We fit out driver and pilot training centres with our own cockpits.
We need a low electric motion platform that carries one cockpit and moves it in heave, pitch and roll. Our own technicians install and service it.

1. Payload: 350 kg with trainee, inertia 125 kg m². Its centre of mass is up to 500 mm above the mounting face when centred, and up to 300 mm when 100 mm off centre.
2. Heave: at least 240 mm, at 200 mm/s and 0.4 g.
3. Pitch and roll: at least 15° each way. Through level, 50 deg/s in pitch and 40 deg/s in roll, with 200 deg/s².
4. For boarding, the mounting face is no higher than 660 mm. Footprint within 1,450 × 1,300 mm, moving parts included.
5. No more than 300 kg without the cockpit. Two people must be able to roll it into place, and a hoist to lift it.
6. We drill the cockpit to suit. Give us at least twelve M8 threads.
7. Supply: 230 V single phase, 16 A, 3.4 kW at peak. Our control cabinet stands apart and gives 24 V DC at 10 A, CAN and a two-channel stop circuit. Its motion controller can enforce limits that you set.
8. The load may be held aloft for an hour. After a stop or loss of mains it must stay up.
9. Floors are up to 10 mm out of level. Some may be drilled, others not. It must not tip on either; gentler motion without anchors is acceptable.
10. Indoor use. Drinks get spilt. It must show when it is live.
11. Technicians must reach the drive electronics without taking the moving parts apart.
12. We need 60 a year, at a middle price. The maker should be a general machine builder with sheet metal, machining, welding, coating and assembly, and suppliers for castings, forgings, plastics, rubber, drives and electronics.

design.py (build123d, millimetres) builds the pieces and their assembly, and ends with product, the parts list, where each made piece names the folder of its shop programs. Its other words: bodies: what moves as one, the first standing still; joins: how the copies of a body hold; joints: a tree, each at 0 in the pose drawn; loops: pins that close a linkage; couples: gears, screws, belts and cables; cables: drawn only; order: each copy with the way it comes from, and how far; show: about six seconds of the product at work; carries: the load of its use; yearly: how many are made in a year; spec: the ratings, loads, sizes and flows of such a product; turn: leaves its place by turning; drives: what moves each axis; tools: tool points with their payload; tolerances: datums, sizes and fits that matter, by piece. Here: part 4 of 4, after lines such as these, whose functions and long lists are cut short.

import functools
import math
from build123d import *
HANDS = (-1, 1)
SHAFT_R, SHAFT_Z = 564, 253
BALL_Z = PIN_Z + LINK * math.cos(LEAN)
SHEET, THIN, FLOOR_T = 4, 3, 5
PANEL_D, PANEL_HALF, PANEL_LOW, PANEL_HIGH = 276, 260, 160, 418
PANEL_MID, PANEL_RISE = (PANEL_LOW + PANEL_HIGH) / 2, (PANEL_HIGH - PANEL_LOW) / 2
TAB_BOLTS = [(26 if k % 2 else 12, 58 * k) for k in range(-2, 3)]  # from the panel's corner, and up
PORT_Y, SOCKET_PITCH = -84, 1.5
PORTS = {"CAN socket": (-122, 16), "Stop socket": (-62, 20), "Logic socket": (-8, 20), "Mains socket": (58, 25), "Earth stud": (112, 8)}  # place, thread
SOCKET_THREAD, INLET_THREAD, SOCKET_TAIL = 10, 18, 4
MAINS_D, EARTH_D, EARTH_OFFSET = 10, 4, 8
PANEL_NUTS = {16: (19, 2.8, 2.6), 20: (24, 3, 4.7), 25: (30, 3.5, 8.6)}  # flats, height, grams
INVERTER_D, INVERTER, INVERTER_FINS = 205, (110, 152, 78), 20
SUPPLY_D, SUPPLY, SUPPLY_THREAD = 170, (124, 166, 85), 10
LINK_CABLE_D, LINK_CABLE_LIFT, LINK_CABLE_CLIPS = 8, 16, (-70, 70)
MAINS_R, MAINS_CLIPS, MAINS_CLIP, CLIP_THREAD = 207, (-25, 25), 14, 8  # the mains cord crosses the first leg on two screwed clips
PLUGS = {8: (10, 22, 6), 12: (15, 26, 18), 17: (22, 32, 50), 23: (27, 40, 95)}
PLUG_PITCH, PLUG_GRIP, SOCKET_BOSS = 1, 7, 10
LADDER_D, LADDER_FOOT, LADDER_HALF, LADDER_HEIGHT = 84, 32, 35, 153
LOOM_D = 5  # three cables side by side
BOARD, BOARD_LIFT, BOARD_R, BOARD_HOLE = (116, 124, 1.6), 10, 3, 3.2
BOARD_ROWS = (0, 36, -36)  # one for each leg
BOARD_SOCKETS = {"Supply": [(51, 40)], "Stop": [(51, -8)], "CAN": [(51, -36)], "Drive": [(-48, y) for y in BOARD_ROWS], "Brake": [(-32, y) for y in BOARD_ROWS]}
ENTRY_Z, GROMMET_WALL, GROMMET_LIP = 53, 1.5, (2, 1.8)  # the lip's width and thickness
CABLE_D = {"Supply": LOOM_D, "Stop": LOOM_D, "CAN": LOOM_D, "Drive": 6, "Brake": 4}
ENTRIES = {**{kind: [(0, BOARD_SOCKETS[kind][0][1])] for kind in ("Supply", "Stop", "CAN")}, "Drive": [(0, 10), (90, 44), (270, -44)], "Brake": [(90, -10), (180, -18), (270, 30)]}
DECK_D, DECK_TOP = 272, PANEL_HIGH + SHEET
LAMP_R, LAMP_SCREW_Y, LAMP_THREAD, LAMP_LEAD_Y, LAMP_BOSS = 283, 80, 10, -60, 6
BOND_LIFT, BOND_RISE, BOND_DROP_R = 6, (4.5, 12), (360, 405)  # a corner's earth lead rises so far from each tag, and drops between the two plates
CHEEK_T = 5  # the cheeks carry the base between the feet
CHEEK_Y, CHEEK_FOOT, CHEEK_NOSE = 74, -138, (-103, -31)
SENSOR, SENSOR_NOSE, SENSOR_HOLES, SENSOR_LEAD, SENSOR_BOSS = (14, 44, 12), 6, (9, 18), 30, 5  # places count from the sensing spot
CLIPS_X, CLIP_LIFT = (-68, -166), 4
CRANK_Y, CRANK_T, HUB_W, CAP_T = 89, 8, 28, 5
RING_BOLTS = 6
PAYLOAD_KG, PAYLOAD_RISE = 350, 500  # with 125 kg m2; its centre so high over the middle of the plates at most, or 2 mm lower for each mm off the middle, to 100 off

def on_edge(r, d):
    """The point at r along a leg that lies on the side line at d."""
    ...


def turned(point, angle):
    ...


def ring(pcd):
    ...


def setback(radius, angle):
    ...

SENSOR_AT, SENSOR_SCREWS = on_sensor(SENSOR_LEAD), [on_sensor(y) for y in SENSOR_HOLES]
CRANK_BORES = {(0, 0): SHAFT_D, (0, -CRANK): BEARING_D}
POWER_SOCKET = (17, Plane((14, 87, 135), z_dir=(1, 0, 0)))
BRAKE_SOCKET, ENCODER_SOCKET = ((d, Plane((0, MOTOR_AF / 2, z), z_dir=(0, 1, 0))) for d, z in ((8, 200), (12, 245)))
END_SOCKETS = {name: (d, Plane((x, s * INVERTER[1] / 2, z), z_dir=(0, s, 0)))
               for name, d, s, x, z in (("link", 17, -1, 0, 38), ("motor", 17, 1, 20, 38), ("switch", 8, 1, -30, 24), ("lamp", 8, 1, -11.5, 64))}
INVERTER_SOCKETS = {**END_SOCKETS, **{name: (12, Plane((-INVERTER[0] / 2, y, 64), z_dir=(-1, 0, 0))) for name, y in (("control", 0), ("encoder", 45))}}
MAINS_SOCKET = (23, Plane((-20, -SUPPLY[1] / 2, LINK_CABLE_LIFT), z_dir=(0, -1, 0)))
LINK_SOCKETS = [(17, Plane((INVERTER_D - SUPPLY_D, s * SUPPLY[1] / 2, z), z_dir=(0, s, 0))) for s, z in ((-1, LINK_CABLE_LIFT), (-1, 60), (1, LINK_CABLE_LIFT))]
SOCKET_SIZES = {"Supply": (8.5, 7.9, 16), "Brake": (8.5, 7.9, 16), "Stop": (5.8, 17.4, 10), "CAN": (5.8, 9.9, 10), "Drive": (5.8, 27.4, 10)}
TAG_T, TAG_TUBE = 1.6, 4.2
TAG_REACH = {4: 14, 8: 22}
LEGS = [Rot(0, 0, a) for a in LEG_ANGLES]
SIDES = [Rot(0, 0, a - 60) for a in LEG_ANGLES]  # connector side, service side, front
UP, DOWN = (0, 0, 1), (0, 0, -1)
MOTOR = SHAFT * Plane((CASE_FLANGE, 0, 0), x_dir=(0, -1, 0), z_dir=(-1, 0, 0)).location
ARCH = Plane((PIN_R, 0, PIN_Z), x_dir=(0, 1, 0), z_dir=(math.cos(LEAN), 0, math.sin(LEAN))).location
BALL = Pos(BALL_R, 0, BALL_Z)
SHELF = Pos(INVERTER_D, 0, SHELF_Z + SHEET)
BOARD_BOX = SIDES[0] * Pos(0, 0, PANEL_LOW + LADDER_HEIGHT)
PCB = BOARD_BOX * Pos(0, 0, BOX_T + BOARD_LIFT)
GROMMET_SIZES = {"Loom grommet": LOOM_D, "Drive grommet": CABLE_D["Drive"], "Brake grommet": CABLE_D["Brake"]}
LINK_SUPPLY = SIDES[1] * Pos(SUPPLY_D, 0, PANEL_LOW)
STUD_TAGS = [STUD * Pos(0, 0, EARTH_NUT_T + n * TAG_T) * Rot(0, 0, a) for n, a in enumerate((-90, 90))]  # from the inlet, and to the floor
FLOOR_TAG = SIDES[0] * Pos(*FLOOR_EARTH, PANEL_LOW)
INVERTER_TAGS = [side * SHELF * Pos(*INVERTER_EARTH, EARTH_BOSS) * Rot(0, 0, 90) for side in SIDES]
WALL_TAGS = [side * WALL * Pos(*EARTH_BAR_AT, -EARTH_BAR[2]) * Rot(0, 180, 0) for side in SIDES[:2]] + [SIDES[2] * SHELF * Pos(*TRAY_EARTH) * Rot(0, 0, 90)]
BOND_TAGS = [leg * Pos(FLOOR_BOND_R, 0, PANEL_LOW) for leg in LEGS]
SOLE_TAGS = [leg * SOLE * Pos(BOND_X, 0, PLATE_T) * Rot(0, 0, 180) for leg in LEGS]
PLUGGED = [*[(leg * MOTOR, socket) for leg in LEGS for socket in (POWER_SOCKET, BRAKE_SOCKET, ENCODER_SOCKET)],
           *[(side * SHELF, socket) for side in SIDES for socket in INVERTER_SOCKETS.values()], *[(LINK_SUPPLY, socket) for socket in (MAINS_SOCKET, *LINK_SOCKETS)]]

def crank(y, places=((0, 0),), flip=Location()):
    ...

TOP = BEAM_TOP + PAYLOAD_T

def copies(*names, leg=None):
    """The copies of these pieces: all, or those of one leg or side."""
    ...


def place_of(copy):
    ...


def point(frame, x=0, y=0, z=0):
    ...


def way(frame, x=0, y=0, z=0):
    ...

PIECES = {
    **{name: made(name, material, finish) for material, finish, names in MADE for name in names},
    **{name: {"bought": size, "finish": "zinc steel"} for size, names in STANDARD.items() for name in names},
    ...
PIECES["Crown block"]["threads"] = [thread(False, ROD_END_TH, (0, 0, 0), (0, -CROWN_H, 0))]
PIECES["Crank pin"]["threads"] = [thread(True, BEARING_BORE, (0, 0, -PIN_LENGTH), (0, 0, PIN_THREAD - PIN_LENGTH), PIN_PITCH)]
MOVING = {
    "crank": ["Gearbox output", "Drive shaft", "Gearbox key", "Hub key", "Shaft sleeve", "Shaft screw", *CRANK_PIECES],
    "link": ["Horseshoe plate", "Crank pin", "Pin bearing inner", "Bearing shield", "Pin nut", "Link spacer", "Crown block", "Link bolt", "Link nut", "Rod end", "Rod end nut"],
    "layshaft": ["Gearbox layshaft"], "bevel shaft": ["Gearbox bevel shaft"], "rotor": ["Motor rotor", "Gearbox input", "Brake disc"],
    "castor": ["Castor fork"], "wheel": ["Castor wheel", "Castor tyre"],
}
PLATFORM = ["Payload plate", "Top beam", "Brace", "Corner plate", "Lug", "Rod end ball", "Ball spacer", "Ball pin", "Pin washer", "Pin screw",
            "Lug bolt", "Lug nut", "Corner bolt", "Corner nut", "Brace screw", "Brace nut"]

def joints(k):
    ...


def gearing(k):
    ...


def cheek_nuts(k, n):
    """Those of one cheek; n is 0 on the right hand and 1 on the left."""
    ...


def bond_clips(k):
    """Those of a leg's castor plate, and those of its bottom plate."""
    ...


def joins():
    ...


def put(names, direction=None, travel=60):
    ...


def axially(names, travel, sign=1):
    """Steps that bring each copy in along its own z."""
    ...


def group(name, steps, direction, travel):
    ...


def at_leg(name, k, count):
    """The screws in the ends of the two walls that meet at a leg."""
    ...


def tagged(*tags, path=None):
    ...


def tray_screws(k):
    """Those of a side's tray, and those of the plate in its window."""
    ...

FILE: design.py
def panel_steps(k):
    front = k == 2
    wall_copy, tray = ("Front panel-1", "Front tray-1") if front else (f"Side panel-{k + 1}", f"Side tray-{k + 1}")
    out, inward, (of_tray, of_plate) = way(SIDES[k], 1), way(SIDES[k], -1), tray_screws(k)
    drive_tray = [put([tray]), *([*axially(copies("Tray nut"), 20), *tagged(WALL_TAGS[k])] if front else []),
                  put(copies("Inverter", leg=k), UP, 120), *axially(copies("Inverter screw", leg=k), 110), *tagged(INVERTER_TAGS[k])]
    steps = [put([wall_copy]), *axially(copies("Clinch nut", "Rim nut", "Pilot pin", leg=k), 30), *group(f"tray {k + 1}", drive_tray, inward, 60), *axially(of_tray, 20)]
    if front:
        return steps + [put(["Name plate-1"], out, 20), *axially(of_plate, 20)]
    if k == 0:
        sockets = [put(["Connector plate-1"]), *axially(copies(*PORTS), 40), *axially([*copies(*[f"M{d} panel nut" for d in PANEL_NUTS]), "Earth nut-1"], 30),
                   *axially(copies("Inlet shell"), 30), *axially(copies("Inlet gland"), 30)]
        steps += [*group("connectors", sockets, out, 80), *axially(of_plate, 20), *[put([copy], inward, 30) for copy in (*copies("Stud tag"), "Earth nut-2")]]
    return steps + [put([f"Earth bar-{k + 1}"], inward, 150), *axially(copies("Earth bar screw")[2 * k:2 * k + 2], 20), *tagged(WALL_TAGS[k])]


def corner_steps(k):
    of = functools.partial(copies, leg=k)
    leg = LEGS[k]
    sole = [put(of("Bottom plate")), put(of("Stop block"), UP, 20), put(of("Stop buffer"), way(leg, -1), 30), put(of("Bar pad", "Ear pad"), DOWN, 20), put(bond_clips(k)[1], UP, 20)]
    right = [put(of("Right cheek")), *axially(cheek_nuts(k, 0), 20), *axially(of("Cable clip"), 40)]
    left = [put(of("Left cheek")), *axially(cheek_nuts(k, 1), 20)]
    cover = [put(of("Corner cover")), put(of("Lamp housing", "Lamp lens"), UP, 30), *axially(of("Lamp screw"), 120)]
    return [put(of("Gearbox housing", "Gearbox output", "Gearbox layshaft", "Gearbox bevel shaft", "Gearbox input", "Output bearing", "Output seal", "Taper bearing", "Input bearing", "Input seal")),
            put(of("Motor housing", "Motor stator", "Motor rotor", "Motor bearing", "Brake magnet", "Brake armature", "Brake disc", "Encoder", "Motor cowl"), way(leg, -1), 50),
            *axially(of("Motor screw"), 280), put(of("Riser"), DOWN, 40),
            *group(f"left cheek {k + 1}", left, way(leg, y=1), 50), *group(f"right cheek {k + 1}", right, way(leg, y=-1), 50), *axially(of("Nose screw"), 30),
            *group(f"sole {k + 1}", sole, DOWN, 40), *axially(of("Gearbox bolt"), 90),
            *[{"put": of("Gearbox nut")[n::2], "path": [[0, 0, 16], way(leg, y=s * 80)]} for n, s in enumerate(HANDS)],
            *axially(of("Reference switch"), 50), *axially(of("Switch screw"), 50),
            put(of("Levelling foot"), DOWN, 110), put(of("Foot washer"), UP, 260), put(of("Foot nut"), UP, 260),
            *group(f"cover {k + 1}", cover, UP, 140), *axially(of("Cover screw"), 120), *axially(of("Lifting eye"), 150)]


def crank_steps(k, n):
    """One crank is stacked on the shaft and its keys, and only then bolted; n is 0 on the right hand and 1 on the left."""
    one = lambda name, row=0: [copies(name, leg=k)[n + 2 * row]]
    six = lambda name: copies(name, leg=k)[n * RING_BOLTS:(n + 1) * RING_BOLTS]
    out, inward, frame = way(LEGS[k], y=HANDS[n]), way(LEGS[k], y=-HANDS[n]), LEGS[k] * crank(0)[n]
    bearing = lambda row: one("Pin bearing outer", row) + one("Pin bearing inner", row)
    cartridge = [put(one("Bearing housing")), put(bearing(0), inward, 20), put(bearing(1), out, 20), put(one("Bearing shield", 1), out, 20), put(one("Crank pin"), out, 70),
                 put(one("Bearing shield"), inward, 25), put(one("Pin nut"), inward, 25)]
    steps = [put(one("Crank plate"), out, 60), put(one("Crank hub"), out, 50), *group(f"crank pin {k + 1}{'ab'[n]}", cartridge, out, 70),
             put(one("Crank plate", 1), out, 90), put(one("Crank cap"), out, 80)]
    for kind, toward_arm in (("Hub", -1), ("Housing", 1)):  # each nut is held behind its hole while its bolt is driven
        for nut, bolt, (x, y) in zip(six(f"{kind} nut"), six(f"{kind} bolt"), ring(28)):
            sideways = [way(frame, math.copysign(90, x))] if round(y) * toward_arm > 0 else []
            steps += [{"put": [nut], "path": [way(frame, x, y), *sideways]}, put([bolt], out, 130)]
    return steps + [put(one("Shaft screw"), out, 80)]


def link_steps(k):
    """The horseshoe closes on the pins' flats, and the lugs on the ball's spacers, so that no fork is forced over what it holds."""
    of = functools.partial(copies, leg=k)
    arch = LEGS[k] * ARCH
    out, up, behind_bolts = way(arch, z=1), way(arch, y=1), [way(arch, z=-22), way(arch, y=480)]
    inner, outer = of("Horseshoe plate")
    half = [put([outer]), *axially(of("Link bolt"), 60), put(of("Link spacer", "Crown block"), way(arch, z=-1), 50)]
    rod_end = [put(of("Rod end", "Rod end ball")), put(of("Rod end nut"), way(arch, y=-1), 50)]
    return [*group(f"horseshoe {k + 1}", half, out, 120), {"put": [inner], "path": behind_bolts}, {"put": of("Link nut"), "path": behind_bolts},
            *group(f"rod end {k + 1}", rod_end, up, 40), *axially(of("Ball spacer"), 60), *axially(of("Ball pin"), 90), *axially(of("Lug"), 40), *axially(of("Pin washer"), 30), *axially(of("Pin screw"), 30)]


def frame_steps():
    return [put(copies("Corner plate")), *axially(copies("Corner nut"), 20), *[put([beam], way(side, 1), 120) for beam, side in zip(copies("Top beam"), SIDES)],
            put(copies("Payload plate"), UP, 30), *axially(copies("Corner bolt"), 70),
            *[put([brace], way(leg, -1), 100) for brace, leg in zip(copies("Brace"), LEGS)], *axially(copies("Brace screw"), 30),
            *[{"put": [nut], "path": [way(place_of(nut), z=11), [-0.6 * v for v in point(place_of(nut))[:2]] + [0]]} for nut in copies("Brace nut")]]


def plug_steps():
    """The large plugs first. The supply's come in at the service window, and all others through the deck's opening."""
    steps = []
    for size in sorted(PLUGS, reverse=True):
        for plug, (unit, socket) in zip(copies(f"M{size} plug"), [entry for entry in PLUGGED if entry[1][0] == size]):
            place = place_of(plug)
            if unit is LINK_SUPPLY:
                onward = [[0, 0, round(PANEL_MID + PORT_Y - place.position.Z, 1)], way(unit, 160)]
            elif socket in END_SOCKETS.values():
                onward = [way(unit, -75), [0, 0, 150]]
            else:
                onward = [way(unit, z=75), [0, 0, 150]] if socket is POWER_SOCKET else []
            steps.append({"put": [plug], "path": [way(place, z=PLUG_GRIP + 2), *onward]})
    return steps


def order():
    """The board's nine leads come ready-made and tested: each is plugged in, and goes down into its slot with its grommet closed round it; the lid follows.

    For service the deck lifts off the board's box, the inverters and their plugs, and the link supply comes out behind the service plate."""
    board = [put(["Interface board-1"]), put(copies(*[f"{kind} plug" for kind in BOARD_SOCKETS]), UP, 30)]
    steps = [put(["Floor-1"]), *axially(copies("Cable ladder", "Floor clip"), 30), *axially(copies("Ladder screw"), 180), *tagged(FLOOR_TAG, *BOND_TAGS),
             *axially(copies("Mains clip"), 30), *axially(copies("Clip screw"), 30), put(["Board box-1"], UP, 30),
             *axially(copies("Board standoff"), 90), *group("board", board, UP, 90), *axially(copies("Lid post"), 90)]
    for k in range(3):
        steps += [*group(f"wall {k + 1}", panel_steps(k), UP, 280), *axially(copies("Floor screw", leg=k)[2:5], 170)]
    for k in range(3):
        of = functools.partial(copies, leg=k)
        castor = [put(of("Castor plate")), put(bond_clips(k)[0], UP, 20), put(of("Castor mount", "Castor fork", "Castor wheel", "Castor tyre"), DOWN, 30), *axially(of("Castor bolt"), 30),
                  *[{"put": of("Castor nut")[n::2], "path": [[0, 0, -14], way(LEGS[k], y=s * 150)]} for n, s in enumerate(HANDS)]]
        steps += [*group(f"castor {k + 1}", castor, DOWN, 30), *axially(at_leg("Floor screw", k, 2), 170)]
    for k in range(3):  # a corner's cover lands on the rims, and its wings centre on the tabs
        steps += [{"group": f"corner {k + 1}", "steps": corner_steps(k)}, {"put": [f"@corner {k + 1}"], "path": [[0, 0, 5], way(LEGS[k], 340)]},
                  *axially(at_leg("Cheek bolt", k, len(TAB_BOLTS)), 40), *axially(at_leg("Deck screw", k, 3), 150),
                  *tagged(SOLE_TAGS[k], path=[[0, 0, 28], way(LEGS[k], 12), [0, 0, 230]])]
    steps += [{"group": "link supply", "steps": [put(["Link supply-1"]), put(["Supply hood-1"], UP, 30)]},
             {"put": ["@link supply"], "path": [[0, 0, 29], way(SIDES[1], 220)]}, *axially(copies("Supply screw"), 170),
              *plug_steps(), put(copies(*GROMMET_SIZES), UP, 30), {"put": copies("Control tie"), "in_place": "tied"},
              *group("box lid", [put(["Box lid-1"]), put(["Lid seal-1"], DOWN, 20)], UP, 60), *axially(copies("Board screw"), 60),
              put(["Service plate-1"], way(SIDES[1], 1), 20), *axially(tray_screws(1)[1], 20),
              put(["Deck-1"], UP, 40), *axially([screw for k in range(3) for screw in copies("Deck screw", leg=k)[3:6]], 150)]
    for k in range(3):
        of = functools.partial(copies, leg=k)
        steps += group(f"shaft {k + 1}", [put(of("Drive shaft")), *axially(of("Gearbox key"), 20)], way(LEGS[k], y=1), 280)
        steps += [*axially(of("Shaft sleeve"), 90), *axially(of("Hub key"), 30), *crank_steps(k, 0), *crank_steps(k, 1), *link_steps(k)]
    return [*steps, *group("top frame", frame_steps(), UP, 80), *axially(copies("Lug bolt"), 70),
            *[{"put": copies("Lug nut", leg=k)[n::2], "path": [[0, 0, -14], way(LEGS[k], y=s * 120)]} for k in range(3) for n, s in enumerate(HANDS)]]


# ---- Cables
def lead(d, finish, *corners):
    """A cable in straight runs from corner to corner, bent at 3.3 diameters."""
    spots = [Vector(c) for c in corners]
    runs = [(b - a).normalized() for a, b in zip(spots, spots[1:])]
    through = [(spots[0], runs[0])]
    for spot, a, b in zip(spots[1:], runs, runs[1:]):
        cut = setback(3.3 * d, a.get_angle(b))
        through += [(spot - a * cut, a), (spot + b * cut, b)]
    return {"d": d, "finish": finish, "through": [["base", [round(v, 2) for v in p], [round(v, 4) for v in u]] for p, u in through + [(spots[-1], runs[-1])]]}


def plug_tail(unit, socket, on=0):
    """Where the cable leaves a socket's plug, or so much further on."""
    d, root = socket
    return point(unit * root.location, z=SOCKET_BOSS + PLUGS[d][1] + on)


def tag_tail(tag, on=0, size=4):
    return point(tag, TAG_REACH[size] + on, 0, TAG_TUBE / 2)


def level(spot, z):
    return [*spot[:2], z]


def header(kind, n=0):
    return point(PCB, *BOARD_SOCKETS[kind][n], BOARD[2] + SOCKET_SIZES[kind][2])


def boxed(kind, n, inside, outside):
    """The corners of a cable that rises from a header and leaves by its grommet; those before and after the wall are x and y on the box."""
    return [header(kind, n), *[point(BOARD_BOX, x, y, ENTRY_Z) for x, y in (*inside, *outside)]]


def entry(kind, n, out):
    """On the line through a grommet, so far from the box's middle."""
    facing, left = ENTRIES[kind][n]
    return turned((out, left), facing)


DRIVE_RUNS = [([BOARD_SOCKETS["Drive"][0], (-18, -20), entry("Drive", 0, 40)], [entry("Drive", 0, 84), (100, 0)]),
              *[([entry("Drive", n, abs(BOARD_ROWS[n]))], [entry("Drive", n, 76.2)]) for n in (1, 2)]]
BRAKE_RUNS = [([BOARD_SOCKETS["Brake"][0], entry("Brake", 0, 42)], [entry("Brake", 0, 90)]),
              ([BOARD_SOCKETS["Brake"][1], entry("Brake", 1, 44)], [entry("Brake", 1, 90), (-160, -20)]),
              ([BOARD_SOCKETS["Brake"][2], entry("Brake", 2, 36)], [entry("Brake", 2, 84), (110, -130)])]


def bond_run(k):
    """The corners of the earth lead from the floor to a bottom plate: its clips hold it 4 mm clear of every cut edge."""
    halves = []
    for tag, r in zip((BOND_TAGS[k], SOLE_TAGS[k]), BOND_DROP_R):
        z = tag.position.Z + BOND_LIFT
        halves.append([tag_tail(tag), tag_tail(tag, BOND_RISE[0]), level(tag_tail(tag, BOND_RISE[1]), z), point(LEGS[k], r, 0, z)])
    return halves[0] + halves[1][::-1]


def cables():
    port, tail, height = functools.partial(point, SIDES[0]), PANEL_D - SOCKET_THREAD - SOCKET_TAIL, PANEL_MID + PORT_Y
    mains, earth, low, inlet = PORTS["Mains socket"][0], PORTS["Earth stud"][0], PANEL_LOW + LINK_CABLE_LIFT, PANEL_D - INLET_THREAD - SOCKET_TAIL
    mains_d, core, link_turn = SUPPLY_D + MAINS_SOCKET[1].origin.X, mains + EARTH_OFFSET, 160
    mains_turn = on_edge(MAINS_R, mains_d)[1]
    over_stud, under_stud = tag_tail(STUD_TAGS[0], 18, 8), tag_tail(STUD_TAGS[1], 15, 8)
    found = [lead(MAINS_D, "black rubber", port(inlet, mains, height), port(mains_d, mains, height), *[point(LEGS[0], MAINS_R, s * mains_turn, low) for s in HANDS], plug_tail(LINK_SUPPLY, MAINS_SOCKET)),
             lead(EARTH_D, "green plastic", port(inlet, core, height), port(192, core, height), port(192, core, over_stud[2]), over_stud, tag_tail(STUD_TAGS[0], size=8)),
             lead(EARTH_D, "green plastic", tag_tail(STUD_TAGS[1], size=8), under_stud, port(228, earth, under_stud[2]), tag_tail(FLOOR_TAG, 12), tag_tail(FLOOR_TAG))]
    for n, (name, kind) in enumerate((("CAN socket", "CAN"), ("Stop socket", "Stop"), ("Logic socket", "Supply")), -1):
        rung = LADDER_D + THIN + LOOM_D / 2, n * LOOM_D
        into_box = boxed(kind, 0, BOARD_SOCKETS[kind], [entry(kind, 0, rung[0])])[::-1]
        found.append(lead(LOOM_D, "grey plastic", port(tail, PORTS[name][0], height), port(235, PORTS[name][0], height), port(*rung, height), port(*rung, 296), level(into_box[0], 338), *into_box))
    for k in range(3):
        leg, side, motor = functools.partial(point, LEGS[k]), functools.partial(point, SIDES[k]), functools.partial(plug_tail, LEGS[k] * MOTOR)
        drive = lambda name, on=0: plug_tail(SIDES[k] * SHELF, INVERTER_SOCKETS[name], on)
        outlet, top = plug_tail(LINK_SUPPLY, LINK_SOCKETS[k]), drive("control")[2]
        riser = side(INVERTER_D, -link_turn, outlet[2])
        to_riser = ([point(SIDES[1], INVERTER_D, -link_turn, low), port(INVERTER_D, link_turn, low)], [], [point(SIDES[1], INVERTER_D, link_turn, low)])[k]
        switch_r, switch_z, clip_y = SHAFT_R + SENSOR_AT[0], SHAFT_Z + SENSOR_AT[1], CHEEK_T + CLIP_LIFT - CHEEK_Y
        lamp, beside = leg(LAMP_R, LAMP_LEAD_Y, DECK_TOP - LAMP_BOSS), tag_tail(WALL_TAGS[k], 16)
        found += [
            lead(LINK_CABLE_D, "black rubber", outlet, *to_riser, riser, level(riser, drive("link")[2]), drive("link")),
            lead(9, "black rubber", motor(POWER_SOCKET), motor(POWER_SOCKET, 48), drive("motor")),
            lead(6, "grey plastic", motor(ENCODER_SOCKET), level(motor(ENCODER_SOCKET), top), drive("encoder", 26), drive("encoder")),
            lead(CABLE_D["Drive"], "grey plastic", *boxed("Drive", k, *DRIVE_RUNS[k]), drive("control")),
            lead(CABLE_D["Brake"], "black rubber", *boxed("Brake", k, *BRAKE_RUNS[k]), level(motor(BRAKE_SOCKET), top), motor(BRAKE_SOCKET)),
            lead(4, "black rubber", lamp, level(lamp, drive("lamp")[2]), drive("lamp")),
            lead(3, "black rubber", leg(switch_r, SENSOR_BOSS - CHEEK_Y, switch_z), leg(switch_r, -54, switch_z), leg(SHAFT_R + CLIPS_X[0] + 6, clip_y, switch_z), leg(370, clip_y, switch_z),
                 level(drive("switch", 42), height), drive("switch", 42), drive("switch")),
            lead(EARTH_D, "green plastic", tag_tail(INVERTER_TAGS[k]), tag_tail(INVERTER_TAGS[k], 18 if k < 2 else 33), beside, tag_tail(WALL_TAGS[k])),
            lead(EARTH_D, "green plastic", *bond_run(k))]
    return found


def cranks(*angles):
    return {"move": {f"crank {k + 1}": a for k, a in enumerate(angles)}}


product = {
    "name": "Low-profile three-axis motion platform, 350 kg",
    "yearly": 60,
    "pieces": PIECES,
    "bodies": {"base": ["Floor-1"], **{f"{body} {k + 1}": copies(*names, leg=k) for k in range(3) for body, names in MOVING.items()}, "platform": copies(*PLATFORM)},
    "joins": joins(),
    "joints": [*(j for k in range(3) for j in joints(k)),
               {"name": "rod end", "type": "ball", "on": "link 1", "moves": "platform", "at": point(LEGS[0] * BALL), "axis": way(LEGS[0], y=1),
                "range": {"tilt": [-20, 20], "lean": [-20, 20], "turn": [-45, 45]}}],
    "loops": [{"type": "ball", "between": [f"link {k + 1}", "platform"], "at": point(LEGS[k] * BALL), "axis": way(LEGS[k], y=1)} for k in (1, 2)],
    "couples": [c for k in range(3) for c in gearing(k)],
    # 7 N m up to 2000 rpm through 45.6:1 at 94 %; the inverter limits what passes the gears to their rating, and adds what the rotor takes before them (2.7 kg m2 at the crank, 114 N m at most).
    # The inverter limits the crank to 222 deg/s (1690 rpm), which gives the rated 60 deg/s of pitch, and to 197 deg/s within 20 degrees of either end of the range.
    # Level and centred, the payload takes 170 N m at mid stroke. At the worst tilt and the worst place of its centre it takes 277 at rest, 415 at 0.5 g and 438 at 250 deg/s2.
    # The controller shares these two accelerations between heave, pitch and roll, limits tilt to 20 degrees (the torques above allow for 24), and does not start if the holding currents show a load beyond its limits.
    # Until the floor anchors are set, its tipping guard lowers the angular acceleration with tilt and speed (see Standing).
    # The brake holds 547 N m, twice the worst load at rest; when it closes on a moving drive it stops the rotor too, and the gears see about 400.
    "drives": [{"joint": f"crank {k + 1}", "by": copies("Motor stator", "Motor rotor", leg=k), "rated": 298, "peak": 447, "speed": 222, "brake": True} for k in range(3)],

    # The tool point is the rated payload's centre, over the open middle of the frame: the cockpit stands on all three plates.
    "tools": [{"on": "Payload plate-1", "at": [0, 0, BALL_Z + TOP + PAYLOAD_RISE], "payload_kg": PAYLOAD_KG}],
    # Fits, not the bolts, set a leg's two pins in line: each cup is pressed into its housing and pilots a crank plate, and each plate sits on the ground shaft and both keys.
    "tolerances": {"Crank plate": {"features": [{"at": [*place, CRANK_T / 2], "size": "H7"} for place in CRANK_BORES]}},
    "carries": [{"on": copies("Payload plate"), "newtons": round(PAYLOAD_KG * 9.81)}],
    # 230 V, 16 A: the cabinet's breaker and main switch > mains inlet, with back shell and gland > two clips > link supply (black, 3 x 2.5 mm2), which draws a sine and limits it to 15 A.
    # The controller keeps heave to 266 mm/s and 0.5 g: all three drives together then take 2.8 kW, 12.4 A. In pitch and roll a sinking leg feeds a rising one.
    # 400 V DC, 8 A: link supply > three inverters (black, 3 x 1.5 mm2). What the legs give back, 350 W at most over full strokes, goes to the supply's 400 W resistor.
    # Each inverter feeds its motor (black, 4 x 1.5 mm2 and the winding sensor's pair; 4.5 A, 8.5 A at peak) and lamp, and reads its encoder (grey) and reference switch.
    # The switch has one edge, 14.5 degrees inward of plumb: it is the home position, and outward of it the inverter holds the speed to what it can stop before the buffer.
    # No buffer within the gears' rating could stop a motor that goes on pushing. So each inverter's safety processor, apart from its control, checks the encoder against that switch,
    # and trips at any overspeed and 0.5 degrees past either end of the range: the torque is off in 5 ms (1 degree), and the brake closes.
    # At the low end the crank then coasts into its buffers; at the top the brake stops it within 13 degrees, in which the corner sinks 4 mm.
    # Earth (green, 2.5 mm2): inlet > stud > floor > four clips > each corner's bottom plate; inlet > supply > inverters and motors in their cables; each inverter > its wall's earth bar or tray.
    # The lands under earth points and under the screws of deck, covers, trays and plates are masked from the powder, so that all of the base is bonded.
    # 24 V, 10 A: the cabinet's buffered supply > logic socket (2 x 1 mm2) > interface board > fused branches for each inverter's logic (0.4 A) and brake (1 A); 4.4 A in all. CAN runs the same way (grey).
    # A brake's switch limits a short to 5 A and shuts off when hot: the board then takes 8.4 A for some milliseconds, and the other branches keep their 24 V.
    # A lead chafed to the frame blows that brake's quick 1.6 A fuse. The board is varnished, and shut in its box.
    # A stop button, or the loss of mains, first ramps the drives down in 0.3 s, unanchored within the tipping guard, so that the feet stay on the floor; then the cabinet's safety relay opens both channels.
    # Each channel, with a return of its own, gives the inverters safe torque off and drops a force-guided relay on the board, in series in the brakes' 24 V: they close in 50 ms, whatever the inverters do.
    # The relays' break contacts go back to the safety relay, and each inverter reads its coil's voltage back. An inverter's own fault closes its brake at once.
    # Cranks and links run unguarded: the lamps warn while the drives are on.
    "cables": cables(),
    "order": order(),
    "show": [{**cranks(85, 85, 85), "seconds": 0.9}, {**cranks(155, 56, 56), "seconds": 0.7}, {**cranks(15, 112, 112), "seconds": 1.1},
             {**cranks(85, 150, 20), "seconds": 1}, {**cranks(85, 20, 150), "seconds": 1.2},
             {**cranks(168, 168, 168), "seconds": 1.2}, {**cranks(0, 0, 0), "seconds": 2.2}],
    "spec": {"grams": 260000, "size": [1317, 1150, 596], "volts": 230, "watts": 3400},
}
